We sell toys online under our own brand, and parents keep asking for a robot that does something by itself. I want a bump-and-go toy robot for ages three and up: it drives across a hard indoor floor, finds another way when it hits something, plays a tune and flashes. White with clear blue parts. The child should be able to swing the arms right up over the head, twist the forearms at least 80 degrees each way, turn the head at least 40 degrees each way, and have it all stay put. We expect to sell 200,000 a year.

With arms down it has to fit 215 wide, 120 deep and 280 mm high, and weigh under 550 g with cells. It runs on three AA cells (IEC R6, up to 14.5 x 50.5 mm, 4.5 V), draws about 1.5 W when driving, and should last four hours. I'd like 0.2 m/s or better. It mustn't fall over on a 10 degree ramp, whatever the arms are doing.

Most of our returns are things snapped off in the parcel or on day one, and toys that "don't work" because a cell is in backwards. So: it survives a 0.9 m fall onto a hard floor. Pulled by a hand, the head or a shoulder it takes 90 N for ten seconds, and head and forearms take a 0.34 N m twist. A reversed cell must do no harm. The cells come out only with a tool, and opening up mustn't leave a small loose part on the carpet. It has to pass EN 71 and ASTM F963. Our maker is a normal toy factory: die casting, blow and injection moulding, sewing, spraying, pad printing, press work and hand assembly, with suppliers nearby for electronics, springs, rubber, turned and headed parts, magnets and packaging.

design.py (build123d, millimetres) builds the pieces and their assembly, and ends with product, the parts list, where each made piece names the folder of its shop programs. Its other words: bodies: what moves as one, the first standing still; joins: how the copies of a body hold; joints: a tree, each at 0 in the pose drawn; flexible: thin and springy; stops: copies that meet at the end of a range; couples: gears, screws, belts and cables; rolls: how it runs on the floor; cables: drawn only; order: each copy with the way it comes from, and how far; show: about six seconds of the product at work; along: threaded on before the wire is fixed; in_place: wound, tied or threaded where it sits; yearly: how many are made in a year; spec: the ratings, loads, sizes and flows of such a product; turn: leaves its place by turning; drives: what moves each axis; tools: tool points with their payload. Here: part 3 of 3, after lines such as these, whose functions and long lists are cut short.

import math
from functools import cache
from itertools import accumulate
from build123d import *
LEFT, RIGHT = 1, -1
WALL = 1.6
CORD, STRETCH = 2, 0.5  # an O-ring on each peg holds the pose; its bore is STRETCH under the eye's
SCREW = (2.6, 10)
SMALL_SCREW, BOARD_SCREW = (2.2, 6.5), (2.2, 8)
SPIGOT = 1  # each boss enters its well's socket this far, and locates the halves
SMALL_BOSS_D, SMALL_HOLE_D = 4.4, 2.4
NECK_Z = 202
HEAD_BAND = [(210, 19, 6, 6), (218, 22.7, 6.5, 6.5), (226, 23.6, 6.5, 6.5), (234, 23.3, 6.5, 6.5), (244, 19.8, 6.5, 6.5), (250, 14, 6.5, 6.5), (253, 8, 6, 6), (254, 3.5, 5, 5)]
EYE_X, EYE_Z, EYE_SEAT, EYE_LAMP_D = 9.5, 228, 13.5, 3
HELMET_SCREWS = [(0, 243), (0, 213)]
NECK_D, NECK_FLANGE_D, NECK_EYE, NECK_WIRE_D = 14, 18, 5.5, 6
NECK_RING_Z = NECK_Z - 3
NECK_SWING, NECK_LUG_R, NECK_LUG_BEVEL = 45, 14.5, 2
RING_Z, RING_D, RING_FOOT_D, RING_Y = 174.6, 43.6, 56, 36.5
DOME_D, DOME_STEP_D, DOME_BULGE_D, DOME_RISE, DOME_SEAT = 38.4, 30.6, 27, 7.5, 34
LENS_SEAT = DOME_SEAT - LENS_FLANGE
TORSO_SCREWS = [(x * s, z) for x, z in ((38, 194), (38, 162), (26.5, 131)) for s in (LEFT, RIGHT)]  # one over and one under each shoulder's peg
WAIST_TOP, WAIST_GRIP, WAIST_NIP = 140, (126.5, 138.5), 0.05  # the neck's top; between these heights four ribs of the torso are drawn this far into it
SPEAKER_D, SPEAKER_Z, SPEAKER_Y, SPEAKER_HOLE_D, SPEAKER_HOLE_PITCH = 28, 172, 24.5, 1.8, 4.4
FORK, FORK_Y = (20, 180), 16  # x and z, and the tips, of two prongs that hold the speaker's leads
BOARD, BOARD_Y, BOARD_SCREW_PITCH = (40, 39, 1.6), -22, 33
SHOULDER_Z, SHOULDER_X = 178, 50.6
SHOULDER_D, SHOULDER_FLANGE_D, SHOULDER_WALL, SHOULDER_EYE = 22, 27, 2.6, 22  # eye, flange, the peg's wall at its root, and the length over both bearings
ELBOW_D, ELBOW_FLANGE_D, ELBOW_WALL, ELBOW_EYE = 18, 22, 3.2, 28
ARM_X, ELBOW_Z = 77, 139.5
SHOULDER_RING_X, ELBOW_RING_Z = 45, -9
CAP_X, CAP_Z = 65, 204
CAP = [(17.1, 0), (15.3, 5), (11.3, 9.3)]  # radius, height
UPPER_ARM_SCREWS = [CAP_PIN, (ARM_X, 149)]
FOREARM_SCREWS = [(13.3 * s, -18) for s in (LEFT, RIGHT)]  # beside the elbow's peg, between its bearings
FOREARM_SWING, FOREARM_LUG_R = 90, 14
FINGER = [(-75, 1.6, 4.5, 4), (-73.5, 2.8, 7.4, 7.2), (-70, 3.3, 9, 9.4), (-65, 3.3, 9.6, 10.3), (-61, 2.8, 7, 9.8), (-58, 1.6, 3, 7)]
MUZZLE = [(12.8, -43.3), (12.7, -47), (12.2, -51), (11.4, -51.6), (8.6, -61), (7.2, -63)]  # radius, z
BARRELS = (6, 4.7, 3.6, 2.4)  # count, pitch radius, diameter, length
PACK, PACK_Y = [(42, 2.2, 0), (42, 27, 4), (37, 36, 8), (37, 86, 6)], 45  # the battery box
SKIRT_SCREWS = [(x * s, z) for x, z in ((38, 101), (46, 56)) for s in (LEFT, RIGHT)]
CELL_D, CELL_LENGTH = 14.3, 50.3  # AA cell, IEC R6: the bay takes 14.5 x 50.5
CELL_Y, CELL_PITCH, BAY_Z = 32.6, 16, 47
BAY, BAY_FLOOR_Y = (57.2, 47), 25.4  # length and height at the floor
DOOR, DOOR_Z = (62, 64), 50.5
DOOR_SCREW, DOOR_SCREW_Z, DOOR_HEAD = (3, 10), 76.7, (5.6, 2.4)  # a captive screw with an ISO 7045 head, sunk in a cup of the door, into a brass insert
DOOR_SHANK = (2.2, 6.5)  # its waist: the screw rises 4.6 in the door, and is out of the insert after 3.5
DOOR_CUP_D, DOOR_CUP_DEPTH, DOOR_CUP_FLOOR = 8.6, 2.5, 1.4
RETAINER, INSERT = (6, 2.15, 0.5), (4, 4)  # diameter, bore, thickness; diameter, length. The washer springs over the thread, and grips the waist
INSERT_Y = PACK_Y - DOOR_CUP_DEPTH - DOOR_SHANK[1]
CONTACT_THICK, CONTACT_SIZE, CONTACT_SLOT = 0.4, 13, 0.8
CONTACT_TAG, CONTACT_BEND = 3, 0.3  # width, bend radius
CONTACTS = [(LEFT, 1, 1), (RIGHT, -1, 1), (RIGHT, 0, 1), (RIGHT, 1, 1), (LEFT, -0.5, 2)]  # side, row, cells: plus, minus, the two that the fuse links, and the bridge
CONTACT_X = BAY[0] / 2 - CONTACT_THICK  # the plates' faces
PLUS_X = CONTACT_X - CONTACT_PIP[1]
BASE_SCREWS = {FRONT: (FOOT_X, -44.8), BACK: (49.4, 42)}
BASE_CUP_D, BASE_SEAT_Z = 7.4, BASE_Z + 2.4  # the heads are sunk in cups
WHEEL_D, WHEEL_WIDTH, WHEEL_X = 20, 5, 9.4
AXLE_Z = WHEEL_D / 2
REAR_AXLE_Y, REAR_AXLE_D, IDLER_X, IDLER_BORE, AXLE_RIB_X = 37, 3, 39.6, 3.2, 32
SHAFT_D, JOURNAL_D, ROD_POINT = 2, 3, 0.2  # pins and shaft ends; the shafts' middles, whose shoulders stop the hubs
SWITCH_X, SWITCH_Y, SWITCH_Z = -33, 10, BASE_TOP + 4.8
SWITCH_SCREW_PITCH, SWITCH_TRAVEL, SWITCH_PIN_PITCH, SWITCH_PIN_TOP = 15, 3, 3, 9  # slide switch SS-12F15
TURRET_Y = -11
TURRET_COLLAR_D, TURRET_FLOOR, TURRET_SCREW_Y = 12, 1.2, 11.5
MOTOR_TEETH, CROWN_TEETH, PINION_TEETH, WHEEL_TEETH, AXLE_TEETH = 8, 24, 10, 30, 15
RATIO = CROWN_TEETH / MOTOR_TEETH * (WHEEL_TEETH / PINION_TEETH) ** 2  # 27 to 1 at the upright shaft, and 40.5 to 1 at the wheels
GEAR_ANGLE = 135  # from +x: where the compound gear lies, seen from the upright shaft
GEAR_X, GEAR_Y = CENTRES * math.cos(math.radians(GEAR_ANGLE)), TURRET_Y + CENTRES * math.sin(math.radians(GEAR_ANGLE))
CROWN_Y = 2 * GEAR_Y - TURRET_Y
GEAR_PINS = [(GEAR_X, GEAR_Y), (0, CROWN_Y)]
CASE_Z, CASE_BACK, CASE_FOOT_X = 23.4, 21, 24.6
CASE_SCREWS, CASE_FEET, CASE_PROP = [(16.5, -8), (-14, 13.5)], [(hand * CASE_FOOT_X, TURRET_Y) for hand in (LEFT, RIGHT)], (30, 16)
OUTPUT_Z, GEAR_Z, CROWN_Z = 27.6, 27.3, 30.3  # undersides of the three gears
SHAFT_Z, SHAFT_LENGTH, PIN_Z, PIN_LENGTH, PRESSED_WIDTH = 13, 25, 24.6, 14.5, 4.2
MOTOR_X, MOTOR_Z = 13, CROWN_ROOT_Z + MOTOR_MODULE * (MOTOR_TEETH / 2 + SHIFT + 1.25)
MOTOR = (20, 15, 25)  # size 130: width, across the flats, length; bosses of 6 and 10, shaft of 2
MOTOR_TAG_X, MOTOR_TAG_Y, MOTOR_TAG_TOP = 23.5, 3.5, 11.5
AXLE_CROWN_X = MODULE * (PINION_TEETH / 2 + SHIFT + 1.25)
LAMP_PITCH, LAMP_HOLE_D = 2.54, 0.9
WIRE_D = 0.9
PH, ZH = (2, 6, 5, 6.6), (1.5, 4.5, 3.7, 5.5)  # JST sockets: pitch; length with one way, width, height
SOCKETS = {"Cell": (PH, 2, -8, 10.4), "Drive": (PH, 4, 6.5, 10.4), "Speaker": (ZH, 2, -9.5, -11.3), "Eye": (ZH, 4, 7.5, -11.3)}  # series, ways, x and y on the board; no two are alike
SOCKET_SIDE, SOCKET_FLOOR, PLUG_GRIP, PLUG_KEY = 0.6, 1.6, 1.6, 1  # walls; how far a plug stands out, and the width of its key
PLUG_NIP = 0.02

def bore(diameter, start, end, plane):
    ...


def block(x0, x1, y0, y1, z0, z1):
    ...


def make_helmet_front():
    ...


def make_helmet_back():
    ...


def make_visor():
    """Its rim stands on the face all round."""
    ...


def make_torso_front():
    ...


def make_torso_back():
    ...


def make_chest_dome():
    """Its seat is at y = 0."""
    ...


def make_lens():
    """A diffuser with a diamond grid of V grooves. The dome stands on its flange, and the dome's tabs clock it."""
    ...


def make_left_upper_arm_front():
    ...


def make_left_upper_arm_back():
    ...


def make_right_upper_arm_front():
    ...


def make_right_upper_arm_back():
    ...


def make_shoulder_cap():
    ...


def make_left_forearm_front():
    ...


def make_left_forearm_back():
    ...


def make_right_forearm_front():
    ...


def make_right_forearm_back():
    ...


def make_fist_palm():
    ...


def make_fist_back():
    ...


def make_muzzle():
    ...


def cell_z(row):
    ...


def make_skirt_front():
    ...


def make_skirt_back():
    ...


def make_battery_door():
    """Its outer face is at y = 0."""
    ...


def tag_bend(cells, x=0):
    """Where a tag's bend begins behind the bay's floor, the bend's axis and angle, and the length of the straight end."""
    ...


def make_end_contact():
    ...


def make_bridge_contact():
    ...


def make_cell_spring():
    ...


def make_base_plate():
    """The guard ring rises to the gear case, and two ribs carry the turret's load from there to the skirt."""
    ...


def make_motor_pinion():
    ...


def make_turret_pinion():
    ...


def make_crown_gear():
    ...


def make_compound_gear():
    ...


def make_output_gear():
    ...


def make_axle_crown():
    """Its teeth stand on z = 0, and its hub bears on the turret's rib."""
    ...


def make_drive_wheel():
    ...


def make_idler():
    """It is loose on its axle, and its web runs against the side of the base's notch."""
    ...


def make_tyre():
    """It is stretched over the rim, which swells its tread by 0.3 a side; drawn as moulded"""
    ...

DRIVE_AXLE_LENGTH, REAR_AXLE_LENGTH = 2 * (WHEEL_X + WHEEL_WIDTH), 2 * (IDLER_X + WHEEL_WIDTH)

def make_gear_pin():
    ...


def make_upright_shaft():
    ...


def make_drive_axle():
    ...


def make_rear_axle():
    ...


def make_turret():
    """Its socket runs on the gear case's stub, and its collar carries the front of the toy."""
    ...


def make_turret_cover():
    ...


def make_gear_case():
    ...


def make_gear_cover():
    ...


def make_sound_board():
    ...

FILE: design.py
def socket_size(name):
    (pitch, length, width, height), ways = SOCKETS[name][:2]
    return length + (ways - 1) * pitch, width, height


def plug_section(name, nip=0):
    """It fills its socket, and its key runs in a slot of one wall."""
    length, width, _ = socket_size(name)
    with BuildSketch() as section:
        Rectangle(length - 2 * SOCKET_SIDE, width - 2 * (SOCKET_SIDE - nip))
        Rectangle(PLUG_KEY, width / 2, align=(Align.CENTER, Align.MIN))
    return section.sketch


def make_socket(name):
    """It stands on z = 0."""
    length, width, height = socket_size(name)
    with BuildPart() as socket:
        Box(length, width, height, align=(Align.CENTER, Align.CENTER, Align.MIN))
        extrude(plug_section(name).moved(Pos(0, 0, SOCKET_FLOOR)), height, mode=Mode.SUBTRACT)
    return socket.part


def make_plug(name):
    """As it sits in its socket."""
    length, width, height = socket_size(name)
    with BuildPart() as plug:
        extrude(plug_section(name, PLUG_NIP).moved(Pos(0, 0, SOCKET_FLOOR)), height - SOCKET_FLOOR)
        chamfer(plug.faces().sort_by(Axis.Z)[0].edges(), 0.3)
        with Locations((0, 0, height)):
            Box(length - 0.4, width - 0.4, PLUG_GRIP, align=(Align.CENTER, Align.CENTER, Align.MIN))
    return plug.part


def make_screw(size=SCREW):
    """A pan-head tapping screw with a cross recess."""
    d, length = size
    with BuildPart() as screw:
        with BuildSketch(Plane.XZ):
            Polygon((0, -length), (0.1 * d, -length), (d / 2, 0.8 * d - length), (d / 2, 0), (0.95 * d, 0), (0.95 * d, 0.48 * d), (0.64 * d, 0.83 * d), (0, 0.83 * d), align=None)
        revolve(axis=Axis.Z)
        with BuildSketch(Plane.XY.offset(0.4 * d)):
            Rectangle(d, 0.22 * d)
            Rectangle(0.22 * d, d)
        extrude(amount=d, mode=Mode.SUBTRACT)
    return screw.part


def make_door_screw():
    (d, length), (head, height), (shank, waist) = DOOR_SCREW, DOOR_HEAD, DOOR_SHANK
    with BuildPart() as screw:
        with BuildSketch(Plane.XZ):
            Polygon((0, -length), (d / 2 - 0.3, -length), (d / 2, 0.3 - length), (d / 2, -waist), (shank / 2, -waist), (shank / 2, 0), (head / 2, 0), (head / 2, 0.6 * height),
                    (head / 3, height), (0, height), align=None)
        revolve(axis=Axis.Z)
        with BuildSketch(Plane.XY.offset(0.4 * d)):
            Rectangle(d, 0.22 * d)
            Rectangle(0.22 * d, d)
        extrude(amount=d, mode=Mode.SUBTRACT)
    return screw.part


def door_ring(diameter, hole_d, length):
    """A ring on the door's screw, from z = 0 down."""
    with BuildPart() as ring:
        with BuildSketch():
            Circle(diameter / 2)
            Circle(hole_d / 2, mode=Mode.SUBTRACT)
        extrude(amount=-length)
    return ring.part


def make_retainer():
    return door_ring(*RETAINER)


def make_insert():
    return door_ring(INSERT[0], DOOR_SCREW[0], INSERT[1])

def make_o_ring(eye_d):
    with BuildPart() as ring:
        Torus((eye_d - STRETCH + CORD) / 2, CORD / 2)
    return ring.part


def make_cable_tie():
    """Drawn tight round the four eye leads; it cannot pass the neck's hole, and takes their pull."""
    with BuildPart() as tie:
        with BuildSketch():
            Circle(2.7)
            with Locations((0, 3.2)):
                Rectangle(3, 3)
            Circle(1.8, mode=Mode.SUBTRACT)
        extrude(amount=1.8)
    return tie.part


def make_cell():
    with BuildPart() as cell:
        Cylinder(CELL_D / 2, CELL_LENGTH - 1.2, align=(Align.CENTER, Align.CENTER, Align.MIN))
        chamfer(cell.edges().filter_by(GeomType.CIRCLE), 0.45)
        Cylinder(2.55, CELL_LENGTH, align=(Align.CENTER, Align.CENTER, Align.MIN))
    return cell.part


def make_motor():
    """Its shaft points along +z from the front face, and its tags stand on the flat at +x."""
    width, flats, length = MOTOR
    with BuildPart() as motor:
        with BuildSketch():
            Circle(width / 2)
            Rectangle(flats, width, mode=Mode.INTERSECT)
        extrude(amount=-length)
        add([bore(6, 0, 1.6, Plane.XY), bore(10, -length - 2, -length, Plane.XY)])
        add([block(7, MOTOR_TAG_TOP, y - 0.15, y + 0.15, -MOTOR_TAG_X - 1, -MOTOR_TAG_X + 1) for y in (-MOTOR_TAG_Y, MOTOR_TAG_Y)])
        add(bore(SHAFT_D + 0.06, -length, 2, Plane.XY), mode=Mode.SUBTRACT)
    return motor.part


def make_motor_shaft():
    with BuildPart() as shaft:
        add(bore(SHAFT_D, 0.1 - MOTOR[2], 9.5, Plane.XY))
    return shaft.part


def radial_part(diameter, thick, span):
    """A disc with two legs, which end on z = 0 and lie between two tags span apart."""
    with BuildPart() as part:
        with BuildSketch(Plane.XZ):
            with Locations((0, 3 + diameter / 2)):
                Circle(diameter / 2)
        extrude(amount=thick / 2, both=True)
        with BuildSketch(Plane.XZ):
            Polygon((span / 2, 0), (span / 2, 2.6), (1.2, 4.6), (0.9, 4.2), (span / 2 - 0.5, 2.3), (span / 2 - 0.5, 0), align=None)
            mirror(about=Plane.YZ)
        extrude(amount=0.25, both=True)
    return part.part


def make_capacitor():
    return radial_part(5, 2.4, 2 * MOTOR_TAG_Y - 0.3)


def make_fuse():
    return radial_part(7.4, 3, CELL_PITCH - CONTACT_TAG)


def make_switch():
    with BuildPart() as switch:
        with BuildSketch():
            Rectangle(5.8, 19.6)
            with GridLocations(0, SWITCH_SCREW_PITCH, 1, 2):
                Circle(SMALL_HOLE_D / 2, mode=Mode.SUBTRACT)
        extrude(amount=0.5)
        add(block(-2.9, 2.9, -5.2, 5.2, 0, 5.5))
        add([block(-0.2, 0.2, y - 0.8, y + 0.8, 5, SWITCH_PIN_TOP) for y in (-SWITCH_PIN_PITCH, 0, SWITCH_PIN_PITCH)])
        add([block(-2.3, 2.3, -3 - SWITCH_TRAVEL / 2, 3 + SWITCH_TRAVEL / 2, 0.5, 3.6), block(-1.6, 1.6, -1.7 - SWITCH_TRAVEL / 2, 1.7 + SWITCH_TRAVEL / 2, -1, 1)], mode=Mode.SUBTRACT)
    return switch.part


def make_switch_knob():
    with BuildPart() as knob:
        add([block(-2.25, 2.25, -3, 3, 0.55, 3.55), block(-1.5, 1.5, -1.5, 1.5, -8, 1)])
    return knob.part


def make_speaker():
    """Its cone looks along +z."""
    r = SPEAKER_D / 2
    with BuildPart() as speaker:
        with BuildSketch(Plane.XZ):
            Polygon((0, -5), (7, -5), (7, -3.2), (r - 1, -2.4), (r, -2.4), (r, 0), (r - 1.4, 0), (r - 1.6, -0.6), (5, -1.6), (0, -0.8), align=None)
        revolve(axis=Axis.Z)
        add([block(x - 1, x + 1, 8.5, 11, -3.8, -2.4) for x in (-3, 3)])
    return speaker.part


def lamp(diameter, height, legs):
    """A leaded LED with its flange on z = 0."""
    r = diameter / 2
    with BuildPart() as led:
        with BuildSketch(Plane.XZ):
            with BuildLine():
                Polyline((0, height), (0, 0), (r + 0.4, 0), (r + 0.4, 1), (r, 1), (r, height - r))
                RadiusArc((r, height - r), (0, height), -r)
            make_face()
        revolve(axis=Axis.Z)
        with BuildSketch():
            with GridLocations(LAMP_PITCH, 0, 2, 1):
                Rectangle(0.5, 0.5)
        extrude(amount=-legs)
    return led.part


def make_dome_lamp():
    return lamp(5, 8.6, 3)


def make_eye_lamp():
    return lamp(EYE_LAMP_D, 5.2, 4)


# ================================================================ places
def screws_behind(places, x=0, z=0, hand=LEFT):
    return [Pos(hand * (x + u), SPIGOT + WALL, z + v) * Rot(-90, 0, 0) for u, v in places]


def elbow(hand):
    return Pos(hand * ARM_X, 0, ELBOW_Z)


def on_x(x, y, z, way):
    """Turns a piece's z axis along x, with its own x upward."""
    return Plane((x, y, z), x_dir=(0, 0, 1), z_dir=(way, 0, 0)).location


def on_door_screw(y):
    return Pos(0, y, DOOR_SCREW_Z) * Rot(-90, 0, 0)


def plus_end(row):
    return LEFT if row else RIGHT


def contact_place(hand, row):
    return Plane((hand * BAY[0] / 2, BAY_FLOOR_Y, cell_z(row)), x_dir=(0, 0, hand), z_dir=(-hand, 0, 0)).location


def on_tag(hand, row, short):
    """On an end contact's tag, this far short of its tip; z points along the tag, and x across it."""
    straight, axis, angle, leg = tag_bend(1)
    along = Plane((0, short - straight - leg, CONTACT_THICK / 2), x_dir=(1, 0, 0), z_dir=(0, -1, 0))
    return contact_place(hand, row) * Pos(axis.position) * Rot(angle, 0, 0) * Pos(-axis.position) * along.location


def on_board(name):
    return BOARD_PLACE * Pos(*SOCKETS[name][2:], BOARD[2])


TURRET = Pos(0, TURRET_Y, 0)
MOTOR_PLACE = on_x(MOTOR_X, CROWN_Y, MOTOR_Z, -1)
BOARD_PLACE = Pos(0, BOARD_Y, RING_Z) * Rot(-90, 0, 0)
SPEAKER_PLACE = Pos(0, SPEAKER_Y, SPEAKER_Z) * Rot(-90, 0, 0) * Rot(0, 0, 180)
SWITCH_PLACE = Pos(SWITCH_X, SWITCH_Y, SWITCH_Z)
HALF_PITCH = 180 / PINION_TEETH

if __name__ == "__main__":
    screw, small_screw, cap, pin, tyre, idler = make_screw(), make_screw(SMALL_SCREW), make_shoulder_cap(), make_gear_pin(), make_tyre(), make_idler()
    board_screw, shoulder_ring, elbow_ring, drive_wheel = make_screw(BOARD_SCREW), make_o_ring(SHOULDER_D), make_o_ring(ELBOW_D), make_drive_wheel()
    cell, spring, end_contact, eye_lamp = make_cell(), make_cell_spring(), make_end_contact(), make_eye_lamp()
    assembly = Compound(children=[
        Location() * make_skirt_front(),  # Skirt front-1
        Location() * make_skirt_back(),  # Skirt back-1
        Location() * make_base_plate(),  # Base plate-1
        Pos(0, PACK_Y, DOOR_Z) * make_battery_door(),  # Battery door-1
        Location() * make_torso_front(),  # Torso front-1
        Location() * make_torso_back(),  # Torso back-1
        Pos(0, -DOME_SEAT, RING_Z) * make_chest_dome(),  # Chest dome-1
        Pos(0, -LENS_SEAT, RING_Z) * Rot(90, 0, 0) * make_lens(),  # Lens-1
        Location() * make_helmet_front(),  # Helmet front-1
        Location() * make_helmet_back(),  # Helmet back-1
        Location() * make_visor(),  # Visor-1
        Location() * make_left_upper_arm_front(),  # Left upper arm front-1
        Location() * make_left_upper_arm_back(),  # Left upper arm back-1
        Location() * make_right_upper_arm_front(),  # Right upper arm front-1
        Location() * make_right_upper_arm_back(),  # Right upper arm back-1
        *[Pos(hand * CAP_X, 0, CAP_Z) * cap for hand in (LEFT, RIGHT)],  # Shoulder cap
        elbow(LEFT) * make_left_forearm_front(),  # Left forearm front-1
        elbow(LEFT) * make_left_forearm_back(),  # Left forearm back-1
        elbow(RIGHT) * make_right_forearm_front(),  # Right forearm front-1
        elbow(RIGHT) * make_right_forearm_back(),  # Right forearm back-1
        elbow(LEFT) * Rot(0, 0, -90) * make_fist_palm(),  # Fist palm-1
        elbow(LEFT) * Rot(0, 0, -90) * make_fist_back(),  # Fist back-1
        elbow(RIGHT) * make_muzzle(),  # Muzzle-1
        Pos(0, 0, NECK_RING_Z) * make_o_ring(NECK_D),  # Neck ring-1
        *[on_x(hand * SHOULDER_RING_X, 0, SHOULDER_Z, hand) * shoulder_ring for hand in (LEFT, RIGHT)],  # Shoulder ring
        *[elbow(hand) * Pos(0, 0, ELBOW_RING_Z) * elbow_ring for hand in (LEFT, RIGHT)],  # Elbow ring
        Location() * make_gear_case(),  # Gear case-1
        Location() * make_gear_cover(),  # Gear cover-1
        MOTOR_PLACE * make_motor(),  # Motor-1
        MOTOR_PLACE * make_motor_shaft(),  # Motor shaft-1
        MOTOR_PLACE * Pos(0, 0, 9.2 - PRESSED_WIDTH) * Rot(0, 0, 180 / MOTOR_TEETH) * make_motor_pinion(),  # Motor pinion-1
        Pos(0, CROWN_Y, CROWN_Z) * Rot(0, 0, GEAR_ANGLE) * make_crown_gear(),  # Crown gear-1
        Pos(GEAR_X, GEAR_Y, GEAR_Z) * Rot(0, 0, GEAR_ANGLE + HALF_PITCH) * make_compound_gear(),  # Compound gear-1
        Pos(0, TURRET_Y, OUTPUT_Z) * Rot(0, 0, GEAR_ANGLE) * make_output_gear(),  # Output gear-1
        *[Pos(x, y, PIN_Z) * pin for x, y in GEAR_PINS],  # Gear pin
        Pos(0, TURRET_Y, SHAFT_Z) * make_upright_shaft(),  # Upright shaft-1
        Pos(0, TURRET_Y, SHAFT_Z + PRESSED_WIDTH) * Rot(0, 0, HALF_PITCH) * Rot(180, 0, 0) * make_turret_pinion(),  # Turret pinion-1
        TURRET * make_turret(),  # Turret-1
        TURRET * make_turret_cover(),  # Turret cover-1
        on_x(-DRIVE_AXLE_LENGTH / 2, TURRET_Y, AXLE_Z, 1) * make_drive_axle(),  # Drive axle-1
        on_x(AXLE_CROWN_X, TURRET_Y, AXLE_Z, -1) * make_axle_crown(),  # Axle crown-1
        *[on_x(hand * (WHEEL_X + WHEEL_WIDTH), TURRET_Y, AXLE_Z, -hand) * drive_wheel for hand in (LEFT, RIGHT)],  # Drive wheel
        *[on_x(hand * (WHEEL_X + WHEEL_WIDTH - 1), TURRET_Y, AXLE_Z, -hand) * tyre for hand in (LEFT, RIGHT)],  # Tyre
        on_x(-REAR_AXLE_LENGTH / 2, REAR_AXLE_Y, AXLE_Z, 1) * make_rear_axle(),  # Rear axle-1
        *[on_x(hand * REAR_AXLE_LENGTH / 2, REAR_AXLE_Y, AXLE_Z, -hand) * idler for hand in (LEFT, RIGHT)],  # Idler
        *[contact_place(hand, row) * end_contact for hand, row, _ in CONTACTS[:-1]],  # End contact
        contact_place(*CONTACTS[-1][:2]) * make_bridge_contact(),  # Bridge contact-1
        *[on_x(-plus_end(row) * CONTACT_X, CELL_Y, cell_z(row), plus_end(row)) * spring for row in (-1, 0, 1)],  # Cell spring
        *[on_x(plus_end(row) * (PLUS_X - CELL_LENGTH), CELL_Y, cell_z(row), plus_end(row)) * cell for row in (-1, 0, 1)],  # Cell
        SWITCH_PLACE * make_switch(),  # Switch-1
        SWITCH_PLACE * Pos(0, SWITCH_TRAVEL / 2, 0) * make_switch_knob(),  # Switch knob-1
        on_tag(RIGHT, 0.5, 2.5) * make_fuse(),  # Fuse-1
        Pos(MOTOR_X + MOTOR_TAG_X, CROWN_Y, MOTOR_Z + MOTOR_TAG_TOP - 2) * Rot(0, 0, 90) * make_capacitor(),  # Capacitor-1
        BOARD_PLACE * make_sound_board(),  # Sound board-1
        on_board("Cell") * make_socket("Cell"),  # Cell socket-1
        on_board("Cell") * make_plug("Cell"),  # Cell plug-1
        on_board("Drive") * make_socket("Drive"),  # Drive socket-1
        on_board("Drive") * make_plug("Drive"),  # Drive plug-1
        on_board("Speaker") * make_socket("Speaker"),  # Speaker socket-1
        on_board("Speaker") * make_plug("Speaker"),  # Speaker plug-1
        on_board("Eye") * make_socket("Eye"),  # Eye socket-1
        on_board("Eye") * make_plug("Eye"),  # Eye plug-1
        BOARD_PLACE * Rot(180, 0, 0) * make_dome_lamp(),  # Dome lamp-1
        *[Pos(hand * EYE_X, 1 - EYE_SEAT, EYE_Z) * Rot(90, 0, 0) * eye_lamp for hand in (LEFT, RIGHT)],  # Eye lamp
        Pos(0, 0, NECK_Z - NECK_EYE - 0.4) * make_cable_tie(),  # Cable tie-1
        SPEAKER_PLACE * make_speaker(),  # Speaker-1
        *[place * screw for place in screws_behind(SKIRT_SCREWS)],  # Skirt screw
        *[place * screw for place in screws_behind(TORSO_SCREWS)],  # Torso screw
        *[place * screw for place in screws_behind(HELMET_SCREWS)],  # Helmet screw
        *[place * screw for hand in (LEFT, RIGHT) for place in screws_behind(UPPER_ARM_SCREWS, hand=hand)],  # Upper arm screw
        *[place * screw for hand in (LEFT, RIGHT) for place in screws_behind(FOREARM_SCREWS, ARM_X, ELBOW_Z, hand)],  # Forearm screw
        *[Pos(hand * x, y, BASE_SEAT_Z) * Rot(180, 0, 0) * screw for x, y in BASE_SCREWS.values() for hand in (LEFT, RIGHT)],  # Base screw
        *[Pos(x, y, MOTOR_Z + SPIGOT + WALL) * screw for x, y in CASE_SCREWS],  # Cover screw
        *[Pos(x, y, CASE_Z + WALL) * screw for x, y in CASE_FEET],  # Gearbox screw
        *[Pos(0, TURRET_Y + way * TURRET_SCREW_Y, AXLE_Z - SPIGOT - WALL) * Rot(180, 0, 0) * screw for way in (-1, 1)],  # Turret screw
        on_door_screw(PACK_Y - DOOR_CUP_DEPTH) * make_door_screw(),  # Door screw-1
        on_door_screw(INSERT_Y + RETAINER[2]) * make_retainer(),  # Retainer-1
        on_door_screw(INSERT_Y) * make_insert(),  # Insert-1
        *[SWITCH_PLACE * Pos(0, way * SWITCH_SCREW_PITCH / 2, 0.5) * small_screw for way in (-1, 1)],  # Switch screw
        *[BOARD_PLACE * Pos(0, way * BOARD_SCREW_PITCH / 2, BOARD[2]) * board_screw for way in (-1, 1)],  # Board screw
    ])


# ================================================================ product
def made(name, material, finish):
    return {name: {"folder": name.lower().replace(" ", "_"), "material": material, "finish": finish} | ({"set": True} if "contact" in name else {})}


def copies(name, *numbers):
    return [f"{name}-{n}" for n in numbers]


def put(names, way=None, travel=None):
    step = {"put": [names] if isinstance(names, str) else names}
    return step | {"from": way, "travel": travel} if way else step


def hinge(name, on, at, axis, **more):
    return {"name": name, "type": "hinge", "on": on, "moves": name, "at": at, "axis": axis, **more}


def arm_steps(hand):
    """Builds the upper arm round its cap, then the forearm round the elbow peg and the hand. The rings are stretched over the pegs' flanges"""
    name, k, end = ("Left", 1, "@fist") if hand == LEFT else ("Right", 2, "Muzzle-1")
    return [
        {"group": f"{name} upper arm", "steps": [put(f"{name} upper arm front-1"), put(f"Shoulder cap-{k}", BEHIND, 35),
                                                 put(f"{name} upper arm back-1", BEHIND, 30), put(copies("Upper arm screw", 2 * k - 1, 2 * k), BEHIND, 30),
                                                 put(f"Shoulder ring-{k}", [-hand, 0, 0], 24), put(f"Elbow ring-{k}", DOWN, 26)]},
        {"group": f"{name} arm", "steps": [put(f"{name} forearm front-1"), put(f"@{name} upper arm", BEHIND, 40), put(end, BEHIND, 30),
                                           put(f"{name} forearm back-1", BEHIND, 30), put(copies("Forearm screw", 2 * k - 1, 2 * k), BEHIND, 30)]},
    ]


UP, DOWN, BEHIND, AHEAD, TO_LEFT, TO_RIGHT = [0, 0, 1], [0, 0, -1], [0, 1, 0], [0, -1, 0], [1, 0, 0], [-1, 0, 0]
WHITE = ["Skirt front", "Skirt back", "Base plate", "Battery door", "Torso front", "Torso back", "Helmet front", "Helmet back", "Shoulder cap"]
WHITE += [f"{hand} {limb} {side}" for hand in ("Left", "Right") for limb in ("upper arm", "forearm") for side in ("front", "back")]
MADE = [
    (WHITE, "ABS", "#f2f3f5 plastic"),
    (["Visor"], "ABS", "translucent #1480e6 plastic"),
    (["Chest dome"], "ABS", "clear #1273e6 plastic"),
    (["Lens"], "ABS", "translucent #1266dc plastic"),
    (["Fist palm", "Fist back", "Muzzle"], "ABS", "translucent #0a22a8 plastic"),
    (["Gear case", "Gear cover", "Motor pinion", "Crown gear", "Compound gear", "Output gear", "Turret pinion", "Axle crown"], "acetal (POM)", "#f0ead8 plastic"),
    (["Turret", "Turret cover"], "PA6", "#f2f3f5 plastic"),
    (["Drive wheel", "Idler"], "PP", "#d8d8d8 plastic"),
    (["Tyre"], "TPE", "black rubber"),
    (["Gear pin", "Upright shaft", "Drive axle", "Rear axle"], "cold-heading steel C10C", "nickel"),
    (["End contact", "Bridge contact"], "brass C260", "nickel"),
    (["Cell spring"], "spring steel", "nickel"),
    (["Sound board"], "FR4", "green"),
]
MOTOR_NAME, SWITCH_NAME = "DC motor size 130 with knurled shaft, 3 to 6 V, 1 W", "slide switch SS-12F15 G8, 50 V 0.5 A"
SCREWS = ["Skirt screw", "Torso screw", "Helmet screw", "Upper arm screw", "Forearm screw", "Base screw", "Cover screw", "Gearbox screw", "Turret screw"]
MOTOR_TORQUE, MOTOR_STALL, MOTOR_RPM, EFFICIENCY = 0.001, 0.0035, 9000, 0.6  # N m, at 4.5 V
PULL_TEST, TWIST_TEST = 90, 0.34  # N and N m, for ten seconds


def lead(colour, *points):
    """A stranded 28 AWG wire; a point is place and direction, and lies on the body unless it names another link first."""
    return {"d": WIRE_D, "finish": f"{colour} plastic", "through": [[p[0] if len(p) == 3 else "body", list(p[-2]), list(p[-1])] for p in points]}


def plug_way(name, k):
    """Where a lead enters way k of a plug."""
    (pitch, _, _, height), ways = SOCKETS[name][:2]
    return tuple((on_board(name) * Pos((k - (ways + 1) / 2) * pitch, 0, height + PLUG_GRIP)).position)


def through_waist(name, k, x, y):
    """Up through the skirt's neck, and into a plug."""
    end = plug_way(name, k)
    return ((x, y, 108), UP), ((x, y, WAIST_TOP + 2), UP), (((x + 3 * end[0]) / 4, y - 1, 157), UP), (end, AHEAD)


def base_lead(colour, k, start, *points):
    """From switch or motor to the drive's plug, by a loop in the skirt that lets the base come out."""
    x, y = 1.2 * k - 1.6, 1.5 * k - 7
    return lead(colour, start, *points, ((-21, y, 88), UP), ((-14, y, 96), TO_LEFT), ((-7, y, 80), DOWN), ((1, y, 64), TO_LEFT), ((x + 7, y, 80), UP), *through_waist("Drive", k, x, 0))


def speaker_lead(k, x):
    """Its loop lets the back be held open while it is plugged in."""
    return lead("blue", (plug_way("Speaker", k), BEHIND), ((x / 3 - 15, -2, 176), DOWN), ((x / 3 - 13, 6, 154), (0.3, 0.3, -1)), ((3, 12, 146 + k), TO_LEFT),
                ((FORK[0] + x / 6, FORK_Y + 3, FORK[1] - 12), UP), ((FORK[0] + x / 6, FORK_Y + 3, FORK[1] + 3), UP), ((12, 13, 188 + k), TO_RIGHT),
                ((x, SPEAKER_Y - 3.8, SPEAKER_Z + 9.8), BEHIND))


def eye_lead(hand, k):
    """The plug's two ways at -x take the lamps' cathodes, the other two their anodes."""
    start, x, y = plug_way("Eye", 1 + (hand == LEFT) + 2 * k), hand * 0.8, (k - 0.5) * 1.6
    leg = hand * EYE_X + (k - 0.5) * LAMP_PITCH
    return lead(("white", "yellow")[k], (start, BEHIND), ((start[0] + 2, -5, 178), DOWN), ((start[0] - 2.5, y, 169), TO_RIGHT), ((x - 1, y, 180), UP),
                ("neck", (x, y, 192), UP), ("neck", (x, y, 198), UP),
                ("neck", (hand * 7.5, y, 211), (hand * 0.5, 0, 1)), ("neck", (leg, y - 1, 221), UP), ("neck", (leg, 5 - EYE_SEAT, EYE_Z), AHEAD))


PLUS_TAG, MINUS_TAG = (tuple(on_tag(hand, row, 0).position) for hand, row, _ in CONTACTS[:2])
SWITCH_PINS = [(SWITCH_X, SWITCH_Y + k * SWITCH_PIN_PITCH, SWITCH_Z + SWITCH_PIN_TOP) for k in (0, 1)]
MOTOR_TAGS = [(MOTOR_X + MOTOR_TAG_X - 1, CROWN_Y + way * MOTOR_TAG_Y, MOTOR_Z + MOTOR_TAG_TOP - 0.7) for way in (-1, 1)]

# One rail: three AA cells in series, 4.5 V, about 0.3 A running and 1 A at the start. A PTC fuse (holds 0.9 A, 0.1 ohm) links two of the cells, and guards all leads.
# The cells' plug brings it to the board. The drive's plug takes it to the slide switch, which cuts everything, and back, and then out to the motor with its 100 nF.
# The motor (0.2 A running, 0.45 A in a bump) has a PTC fuse of its own on the board, which holds 0.3 A and trips at 0.6 A at the latest:
# stalled, it takes 0.85 A from fresh cells and 0.64 A warm at 1.3 V a cell; what can flow without tripping heats it with 1.5 W at most.
# So the board cuts the motor after 10 s on end over 0.35 A, until the toy is switched off and on.
# The voice chip (2 to 5.5 V) sinks the dome lamp and, through the eyes' plug, both eye lamps. A bridge amplifier drives the speaker through its plug, with 0.3 W at full swing.
# The dome lamp takes 16 mA from fresh cells, and 6 mA at 1.1 V a cell, after four hours. The board measures the motor's current for the cut-off; there are no other sensors.
# The leads are 28 AWG. The motor's and the cells' are soldered to their tags in place, the others to their parts beforehand; each ends in a keyed plug
CABLES = [
    lead("red", (PLUS_TAG, (0.7, -0.7, 0)), ((35, 11, 70), UP), ((20, 7, 90), (-1, -0.2, 0.6)), *through_waist("Cell", 1, -2.8, 1.6)),
    lead("black", (MINUS_TAG, (-0.7, -0.7, 0.3)), ((-36, 9, 42), UP), ((-31, 6, 72), UP), ((-18, 7, 97), (1, 0, 0.6)), *through_waist("Cell", 2, -2.8, -0.8)),
    base_lead("red", 1, (SWITCH_PINS[0], UP), ((-30, 2, 48), (0.2, -0.3, 1))),
    base_lead("orange", 2, (SWITCH_PINS[1], UP), ((-30, 4, 48), (0.2, -0.3, 1))),
    base_lead("yellow", 3, (MOTOR_TAGS[0], TO_RIGHT), ((20, 4, 50), TO_RIGHT), ((-16, -1, 56), (-1, 0, 0.7))),
    base_lead("black", 4, (MOTOR_TAGS[1], TO_RIGHT), ((20, 11, 50), TO_RIGHT), ((-16, 1, 56), (-1, 0, 0.7))),
    *[speaker_lead(k, x) for k, x in ((1, 3), (2, -3))],
    *[eye_lead(hand, k) for hand in (LEFT, RIGHT) for k in (0, 1)],
]

product = {
    "name": "Bump-and-go toy robot with music and light",
    "yearly": 200000,
    "pieces": {
        **{name: entry for names, material, finish in MADE for piece in names for name, entry in made(piece, material, finish).items()},
        **{name: {"bought": "TAPPING {}x{}".format(*SCREW)} for name in SCREWS},
        "Switch screw": {"bought": "TAPPING {}x{}".format(*SMALL_SCREW)},
        "Board screw": {"bought": "TAPPING {}x{}".format(*BOARD_SCREW)},
        "Door screw": {"bought": "captive pan-head screw M{}x{} with waisted shank".format(*DOOR_SCREW), "material": "steel", "finish": "zinc steel", "grams": 0.7,
                       "threads": [{"male": True, "d": DOOR_SCREW[0], "pitch": 0.5, "from": [0, 0, -DOOR_SHANK[1]], "to": [0, 0, -DOOR_SCREW[1]]}]},
        "Insert": {"bought": f"INSERT M{DOOR_SCREW[0]}x{INSERT[1]}"},
        "Retainer": {"bought": "nylon screw-retaining washer M3, 6 x 0.5", "material": "PA6", "finish": "white plastic", "grams": 0.02, "flexible": True},
        **{f"{name} ring": {"bought": f"ORING {d - STRETCH}x{CORD}", "material": "rubber EPDM"} for name, d in (("Neck", NECK_D), ("Shoulder", SHOULDER_D), ("Elbow", ELBOW_D))},
        **{f"{name} {part}": {"bought": f"JST {'PH' if series == PH else 'ZH'} {part}, {ways} ways, {2 if series == PH else 1} A", "material": "PA6", "finish": "#f0ead8 plastic", "grams": 0.06 * ways}
           for name, (series, ways, _, _) in SOCKETS.items() for part in ("socket", "plug")},
        "Cable tie": {"bought": "cable tie 1.8 mm, cut off", "material": "PA6", "finish": "white plastic", "grams": 0.05},
        "Cell": {"bought": "CELL AA"},
        "Motor": {"bought": MOTOR_NAME, "material": "steel", "finish": "zinc steel", "grams": 16},
        "Motor shaft": {"bought": MOTOR_NAME, "material": "steel", "finish": "steel", "grams": 0.9},
        "Switch": {"bought": SWITCH_NAME, "material": "steel", "finish": "nickel", "grams": 1},
        "Switch knob": {"bought": SWITCH_NAME, "material": "PA6", "finish": "black plastic", "grams": 0.2},
        "Fuse": {"bought": "resettable PTC fuse 0.9 A 30 V", "finish": "yellow plastic", "grams": 0.4},
        "Capacitor": {"bought": "ceramic capacitor 100 nF 50 V", "finish": "orange plastic", "grams": 0.2},
        "Speaker": {"bought": "speaker 28 mm 32 ohm 0.5 W", "material": "steel", "finish": "zinc steel", "grams": 6},
        "Dome lamp": {"bought": "LED lamp 5 mm blue 20 mA", "finish": "clear", "grams": 0.3},
        "Eye lamp": {"bought": "LED lamp 3 mm red 2 V 20 mA", "finish": "clear red plastic", "grams": 0.15},
    },
    "bodies": {
        "body": ["Skirt front-1"],
        "neck": ["Helmet front-1", "Helmet back-1", "Visor-1", "Neck ring-1", "Cable tie-1", *copies("Eye lamp", 1, 2), *copies("Helmet screw", 1, 2)],
        "left shoulder": ["Left upper arm front-1", "Left upper arm back-1", "Shoulder cap-1", "Shoulder ring-1", "Elbow ring-1", *copies("Upper arm screw", 1, 2)],
        "right shoulder": ["Right upper arm front-1", "Right upper arm back-1", "Shoulder cap-2", "Shoulder ring-2", "Elbow ring-2", *copies("Upper arm screw", 3, 4)],
        "left forearm": ["Left forearm front-1", "Left forearm back-1", "Fist palm-1", "Fist back-1", *copies("Forearm screw", 1, 2)],
        "right forearm": ["Right forearm front-1", "Right forearm back-1", "Muzzle-1", *copies("Forearm screw", 3, 4)],
        "turret": ["Turret-1", "Turret cover-1", *copies("Turret screw", 1, 2)],
        "drive axle": ["Drive axle-1", "Axle crown-1", *copies("Drive wheel", 1, 2), *copies("Tyre", 1, 2)],
        "upright shaft": ["Upright shaft-1", "Turret pinion-1", "Output gear-1"],
        "compound gear": ["Compound gear-1"],
        "crown gear": ["Crown gear-1"],
        "rotor": ["Motor shaft-1", "Motor pinion-1"],
        "left idler": ["Idler-1"],
        "right idler": ["Idler-2"],
        "switch": ["Switch knob-1"],
    },
    "joins": [
        ["Visor-1", "Helmet front-1", "snap"],
        ["Chest dome-1", "Torso front-1", "snap"],
        *[[lamp, "Helmet front-1", "glue"] for lamp in copies("Eye lamp", 1, 2)],
        ["Dome lamp-1", "Sound board-1", "solder"],
        *[[f"{name} socket-1", "Sound board-1", "solder"] for name in SOCKETS],
        *[[f"{name} plug-1", f"{name} socket-1", "press"] for name in SOCKETS],
        ["Retainer-1", "Door screw-1", "press"],
        ["Speaker-1", "Torso back-1", "glue"],
        ["Fist back-1", "Fist palm-1", "glue"],
        ["Motor pinion-1", "Motor shaft-1", "press"],
        *[[pin, "Gear case-1", "press"] for pin in copies("Gear pin", 1, 2)],
        *[[gear, "Upright shaft-1", "press"] for gear in ("Output gear-1", "Turret pinion-1")],
        *[[hub, "Drive axle-1", "press"] for hub in ("Axle crown-1", *copies("Drive wheel", 1, 2))],
        *[[f"Tyre-{k}", f"Drive wheel-{k}", "press"] for k in (1, 2)],  # stretched on
        ["Insert-1", "Skirt back-1", "press"],  # pressed in hot, so that the boss flows into its knurls
        *[[plate, "Skirt back-1", "stake"] for plate in copies("End contact", 1, 2, 3, 4) + ["Bridge contact-1"]],  # their tags are bent over, not upset
        ["Cell spring-1", "End contact-2", "solder"],
        ["Cell spring-2", "Bridge contact-1", "solder"],
        ["Cell spring-3", "End contact-4", "solder"],
        ["Capacitor-1", "Motor-1", "solder"],
        *[["Fuse-1", plate, "solder"] for plate in copies("End contact", 3, 4)],
    ],
    "joints": [
        hinge("neck", "body", [0, 0, NECK_Z], UP, range=[-NECK_SWING, NECK_SWING], holds_by=["Neck ring-1", "Torso front-1"]),
        hinge("left shoulder", "body", [SHOULDER_X, 0, SHOULDER_Z], TO_RIGHT, holds_by=["Shoulder ring-1", "Torso front-1"]),
        hinge("right shoulder", "body", [-SHOULDER_X, 0, SHOULDER_Z], TO_RIGHT, holds_by=["Shoulder ring-2", "Torso front-1"]),
        hinge("left forearm", "left shoulder", [ARM_X, 0, ELBOW_Z], UP, range=[-FOREARM_SWING, FOREARM_SWING], holds_by=["Elbow ring-1", "Left forearm front-1"]),
        hinge("right forearm", "right shoulder", [-ARM_X, 0, ELBOW_Z], UP, range=[-FOREARM_SWING, FOREARM_SWING], holds_by=["Elbow ring-2", "Right forearm front-1"]),
        hinge("upright shaft", "body", [0, TURRET_Y, CASE_Z], UP),
        hinge("turret", "upright shaft", [0, TURRET_Y, CASE_Z], UP),  # it runs on the gear case's stub, round the shaft; its angle counts from the shaft
        hinge("drive axle", "turret", [0, TURRET_Y, AXLE_Z], TO_LEFT),
        hinge("compound gear", "body", [GEAR_X, GEAR_Y, GEAR_Z], UP),
        hinge("crown gear", "body", [0, CROWN_Y, CROWN_Z], UP),
        hinge("rotor", "body", [MOTOR_X, CROWN_Y, MOTOR_Z], TO_LEFT),
        *[hinge(name, "body", [hand * IDLER_X, REAR_AXLE_Y, AXLE_Z], TO_LEFT) for name, hand in (("left idler", LEFT), ("right idler", RIGHT))],
        {"name": "switch", "type": "slide", "on": "body", "moves": "switch", "at": [SWITCH_X, SWITCH_Y, SWITCH_Z], "axis": BEHIND, "range": [-SWITCH_TRAVEL, 0]},
    ],
    "stops": [
        *[{"joint": "neck", "at": way * NECK_SWING, "between": ["Helmet front-1", "Torso front-1"]} for way in (-1, 1)],
        *[{"joint": f"{hand.lower()} forearm", "at": way * FOREARM_SWING,
           "between": [f"{hand} forearm back-1", f"{hand} upper arm front-1"]} for hand in ("Left", "Right") for way in (-1, 1)],
        *[{"joint": "switch", "at": at, "between": ["Switch knob-1", "Switch-1"]} for at in (-SWITCH_TRAVEL, 0)],
    ],
    "couples": [
        {"follows": "drive axle", "drive": "turret", "ratio": PINION_TEETH / AXLE_TEETH, "between": ["Axle crown-1", "Turret pinion-1"]},
        {"follows": "compound gear", "drive": "upright shaft", "ratio": -WHEEL_TEETH / PINION_TEETH, "between": ["Compound gear-1", "Output gear-1"]},
        {"follows": "crown gear", "drive": "compound gear", "ratio": -WHEEL_TEETH / PINION_TEETH, "between": ["Crown gear-1", "Compound gear-1"]},
        {"follows": "rotor", "drive": "crown gear", "ratio": CROWN_TEETH / MOTOR_TEETH, "between": ["Motor pinion-1", "Crown gear-1"]},
    ],
    # One motor drives and steers. Both wheels are fast on the axle, so their grip (20 N mm) keeps the turret's heading against the 2 N mm of rolling,
    # and the toy runs at about 0.25 m/s. At an obstacle they skid, and the shaft carries the turret round until they find a free way
    "drives": [
        {"joint": "upright shaft", "by": ["Motor-1", "Motor shaft-1"], "rated": MOTOR_TORQUE * RATIO * EFFICIENCY, "peak": MOTOR_STALL * RATIO * EFFICIENCY, "speed": 6 * MOTOR_RPM / RATIO},
    ],
    "tools": [  # the hands are rigid, and carry nothing
        {"on": "Fist palm-1", "at": [ARM_X, 0, ELBOW_Z + FINGER[0][0]], "payload_kg": 0},
        {"on": "Muzzle-1", "at": [-ARM_X, 0, ELBOW_Z + MUZZLE[-1][1] - BARRELS[3]], "payload_kg": 0},
    ],
    "rolls": {"along": AHEAD, "wheels": [["drive axle", "Tyre-1"], ["left idler", "Idler-1"], ["right idler", "Idler-2"]], "driven_by": "drive axle"},
    "cables": CABLES,
    "order": [
        {"group": "motor", "steps": [put(["Motor-1", "Motor shaft-1"]), put("Motor pinion-1", TO_RIGHT, 8)]},
        {"group": "upright", "steps": [put("Upright shaft-1"), put("Turret pinion-1", DOWN, 8)]},
        {"group": "left wheel", "steps": [put("Drive wheel-1"), put("Tyre-1", TO_RIGHT, 8)]},
        {"group": "right wheel", "steps": [put("Drive wheel-2"), put("Tyre-2", TO_LEFT, 8)]},
        {"group": "drive axle", "steps": [put("Drive axle-1"), put("Axle crown-1", TO_LEFT, 16), put("@left wheel", TO_LEFT, 8), put("@right wheel", TO_RIGHT, 8)]},
        {"group": "turret", "steps": [put("Turret-1"), put("@upright", DOWN, 32)]},
        {"group": "rear axle", "steps": [put("Rear axle-1"), put("Idler-1", TO_LEFT, 8), put("Idler-2", TO_RIGHT, 8)]},

        {"group": "base", "steps": [
            put("Base plate-1"), put(["Switch-1", "Switch knob-1"], UP, 15), put(copies("Switch screw", 1, 2), UP, 15),
            put("Gear case-1", UP, 15), put(copies("Gearbox screw", 1, 2), UP, 25), put(copies("Gear pin", 1, 2), UP, 18), put("@turret", DOWN, 36),  # its socket and collar are greased first
            put("Output gear-1", UP, 15),  # the turret is still open, so that an anvil can back the shaft
            put("@drive axle", DOWN, 22), put("Turret cover-1", DOWN, 15), put(copies("Turret screw", 1, 2), DOWN, 18),
            put("Compound gear-1", UP, 15), put("Crown gear-1", UP, 15), put("@motor", UP, 15),
            put("Gear cover-1", UP, 20), put(copies("Cover screw", 1, 2), UP, 18), put("Capacitor-1", UP, 8), put("@rear axle", UP, 15)]},
        {"group": "minus contact", "steps": [put("End contact-2"), put("Cell spring-1", TO_LEFT, 5)]},
        {"group": "bridge", "steps": [put("Bridge contact-1"), put("Cell spring-2", TO_RIGHT, 5)]},
        {"group": "link contact", "steps": [put("End contact-4"), put("Cell spring-3", TO_LEFT, 5)]},
        {"group": "skirt", "steps": [
            put("Skirt back-1"), put("Insert-1", BEHIND, 16), put(copies("End contact", 1, 3), BEHIND, 30), put("@minus contact", BEHIND, 30), put("@bridge", BEHIND, 30),
            put("@link contact", BEHIND, 30), put("Fuse-1", AHEAD, 10),
            put("Skirt front-1", AHEAD, 20), put(copies("Skirt screw", 1, 2, 3, 4), BEHIND, 45), put("@base", DOWN, 55), put(copies("Base screw", 1, 2, 3, 4), DOWN, 15)]},
        {"group": "fist", "steps": [put("Fist palm-1"), put("Fist back-1", TO_LEFT, 8)]},
        *arm_steps(LEFT),
        *arm_steps(RIGHT),
        {"group": "head", "steps": [put("Helmet front-1"), put(copies("Eye lamp", 1, 2), BEHIND, 22), {"put": ["Cable tie-1"], "in_place": "tied"}, put("Visor-1", AHEAD, 28),
                                    put("Helmet back-1", BEHIND, 20), put(copies("Helmet screw", 1, 2), BEHIND, 32), put("Neck ring-1", DOWN, 12)]},  # the ring is stretched over flange and lug
        {"group": "board", "steps": [put("Sound board-1"), put([f"{name} socket-1" for name in SOCKETS], BEHIND, 8), put("Dome lamp-1", AHEAD, 8)]},
        {"group": "back", "steps": [put("Torso back-1"), put("Speaker-1", AHEAD, 28)]},
        put("Torso front-1"), put("Lens-1", AHEAD, 8), put("Chest dome-1", AHEAD, 14), put("@board", BEHIND, 35), put(copies("Board screw", 1, 2), BEHIND, 30),
        put("@skirt", BEHIND, 90), put("@head", BEHIND, 40), put("@Left arm", BEHIND, 40), put("@Right arm", BEHIND, 40),
        put([f"{name} plug-1" for name in SOCKETS], BEHIND, 8), put("@back", BEHIND, 45), put(copies("Torso screw", *range(1, 7)), BEHIND, 35),
        put(copies("Cell", 1, 2, 3), BEHIND, 24), put("Retainer-1", BEHIND, 12),
        {"put": ["Battery door-1"], "turn": {"at": [0, PACK_Y - WALL, DOOR_Z - DOOR[1] / 2], "axis": TO_RIGHT, "angle": 30}, "from": [0, 0.5, 0.87], "travel": 20},
        put("Door screw-1", BEHIND, 16),
    ],
    "show": [
        {"move": {"left shoulder": 90, "right shoulder": 60, "neck": 40}, "seconds": 1},
        {"move": {"left forearm": 80, "right forearm": -80, "neck": -40}, "seconds": 1},
        {"light": True, "seconds": 0.3},
        {"move": {"upright shaft": -1080, "turret": 1080}, "seconds": 1.2, "steady": True},
        {"move": {"upright shaft": -1440, "left shoulder": 180, "right shoulder": 180, "neck": 0}, "seconds": 1.4},
        {"move": {"upright shaft": -2520, "turret": 2160, "left shoulder": 0, "right shoulder": 0, "left forearm": 0, "right forearm": 0}, "seconds": 1.4},
    ],
    "spec": {
        "size": [194, 104, 254], "grams": 390, "volts": 4.5, "watts": 1.5, "run_hours": 4,
        "loads": [
            {"on": "Fist palm-1", "newtons": PULL_TEST, "way": DOWN},
            {"on": "Fist palm-1", "newtons": PULL_TEST, "way": TO_LEFT},
            {"on": "Muzzle-1", "newtons": PULL_TEST, "way": TO_RIGHT},
            {"on": "Helmet front-1", "newtons": PULL_TEST, "way": UP, "at": [0, 0, HEAD_BAND[-1][0]]},
            {"on": "Shoulder cap-1", "newtons": PULL_TEST, "way": UP, "at": [CAP_X, 0, CAP_Z + CAP[-1][1]]},
            *[{"joint": joint, "newton_metres": TWIST_TEST} for joint in ("neck", "left forearm")],
        ],
    },
}
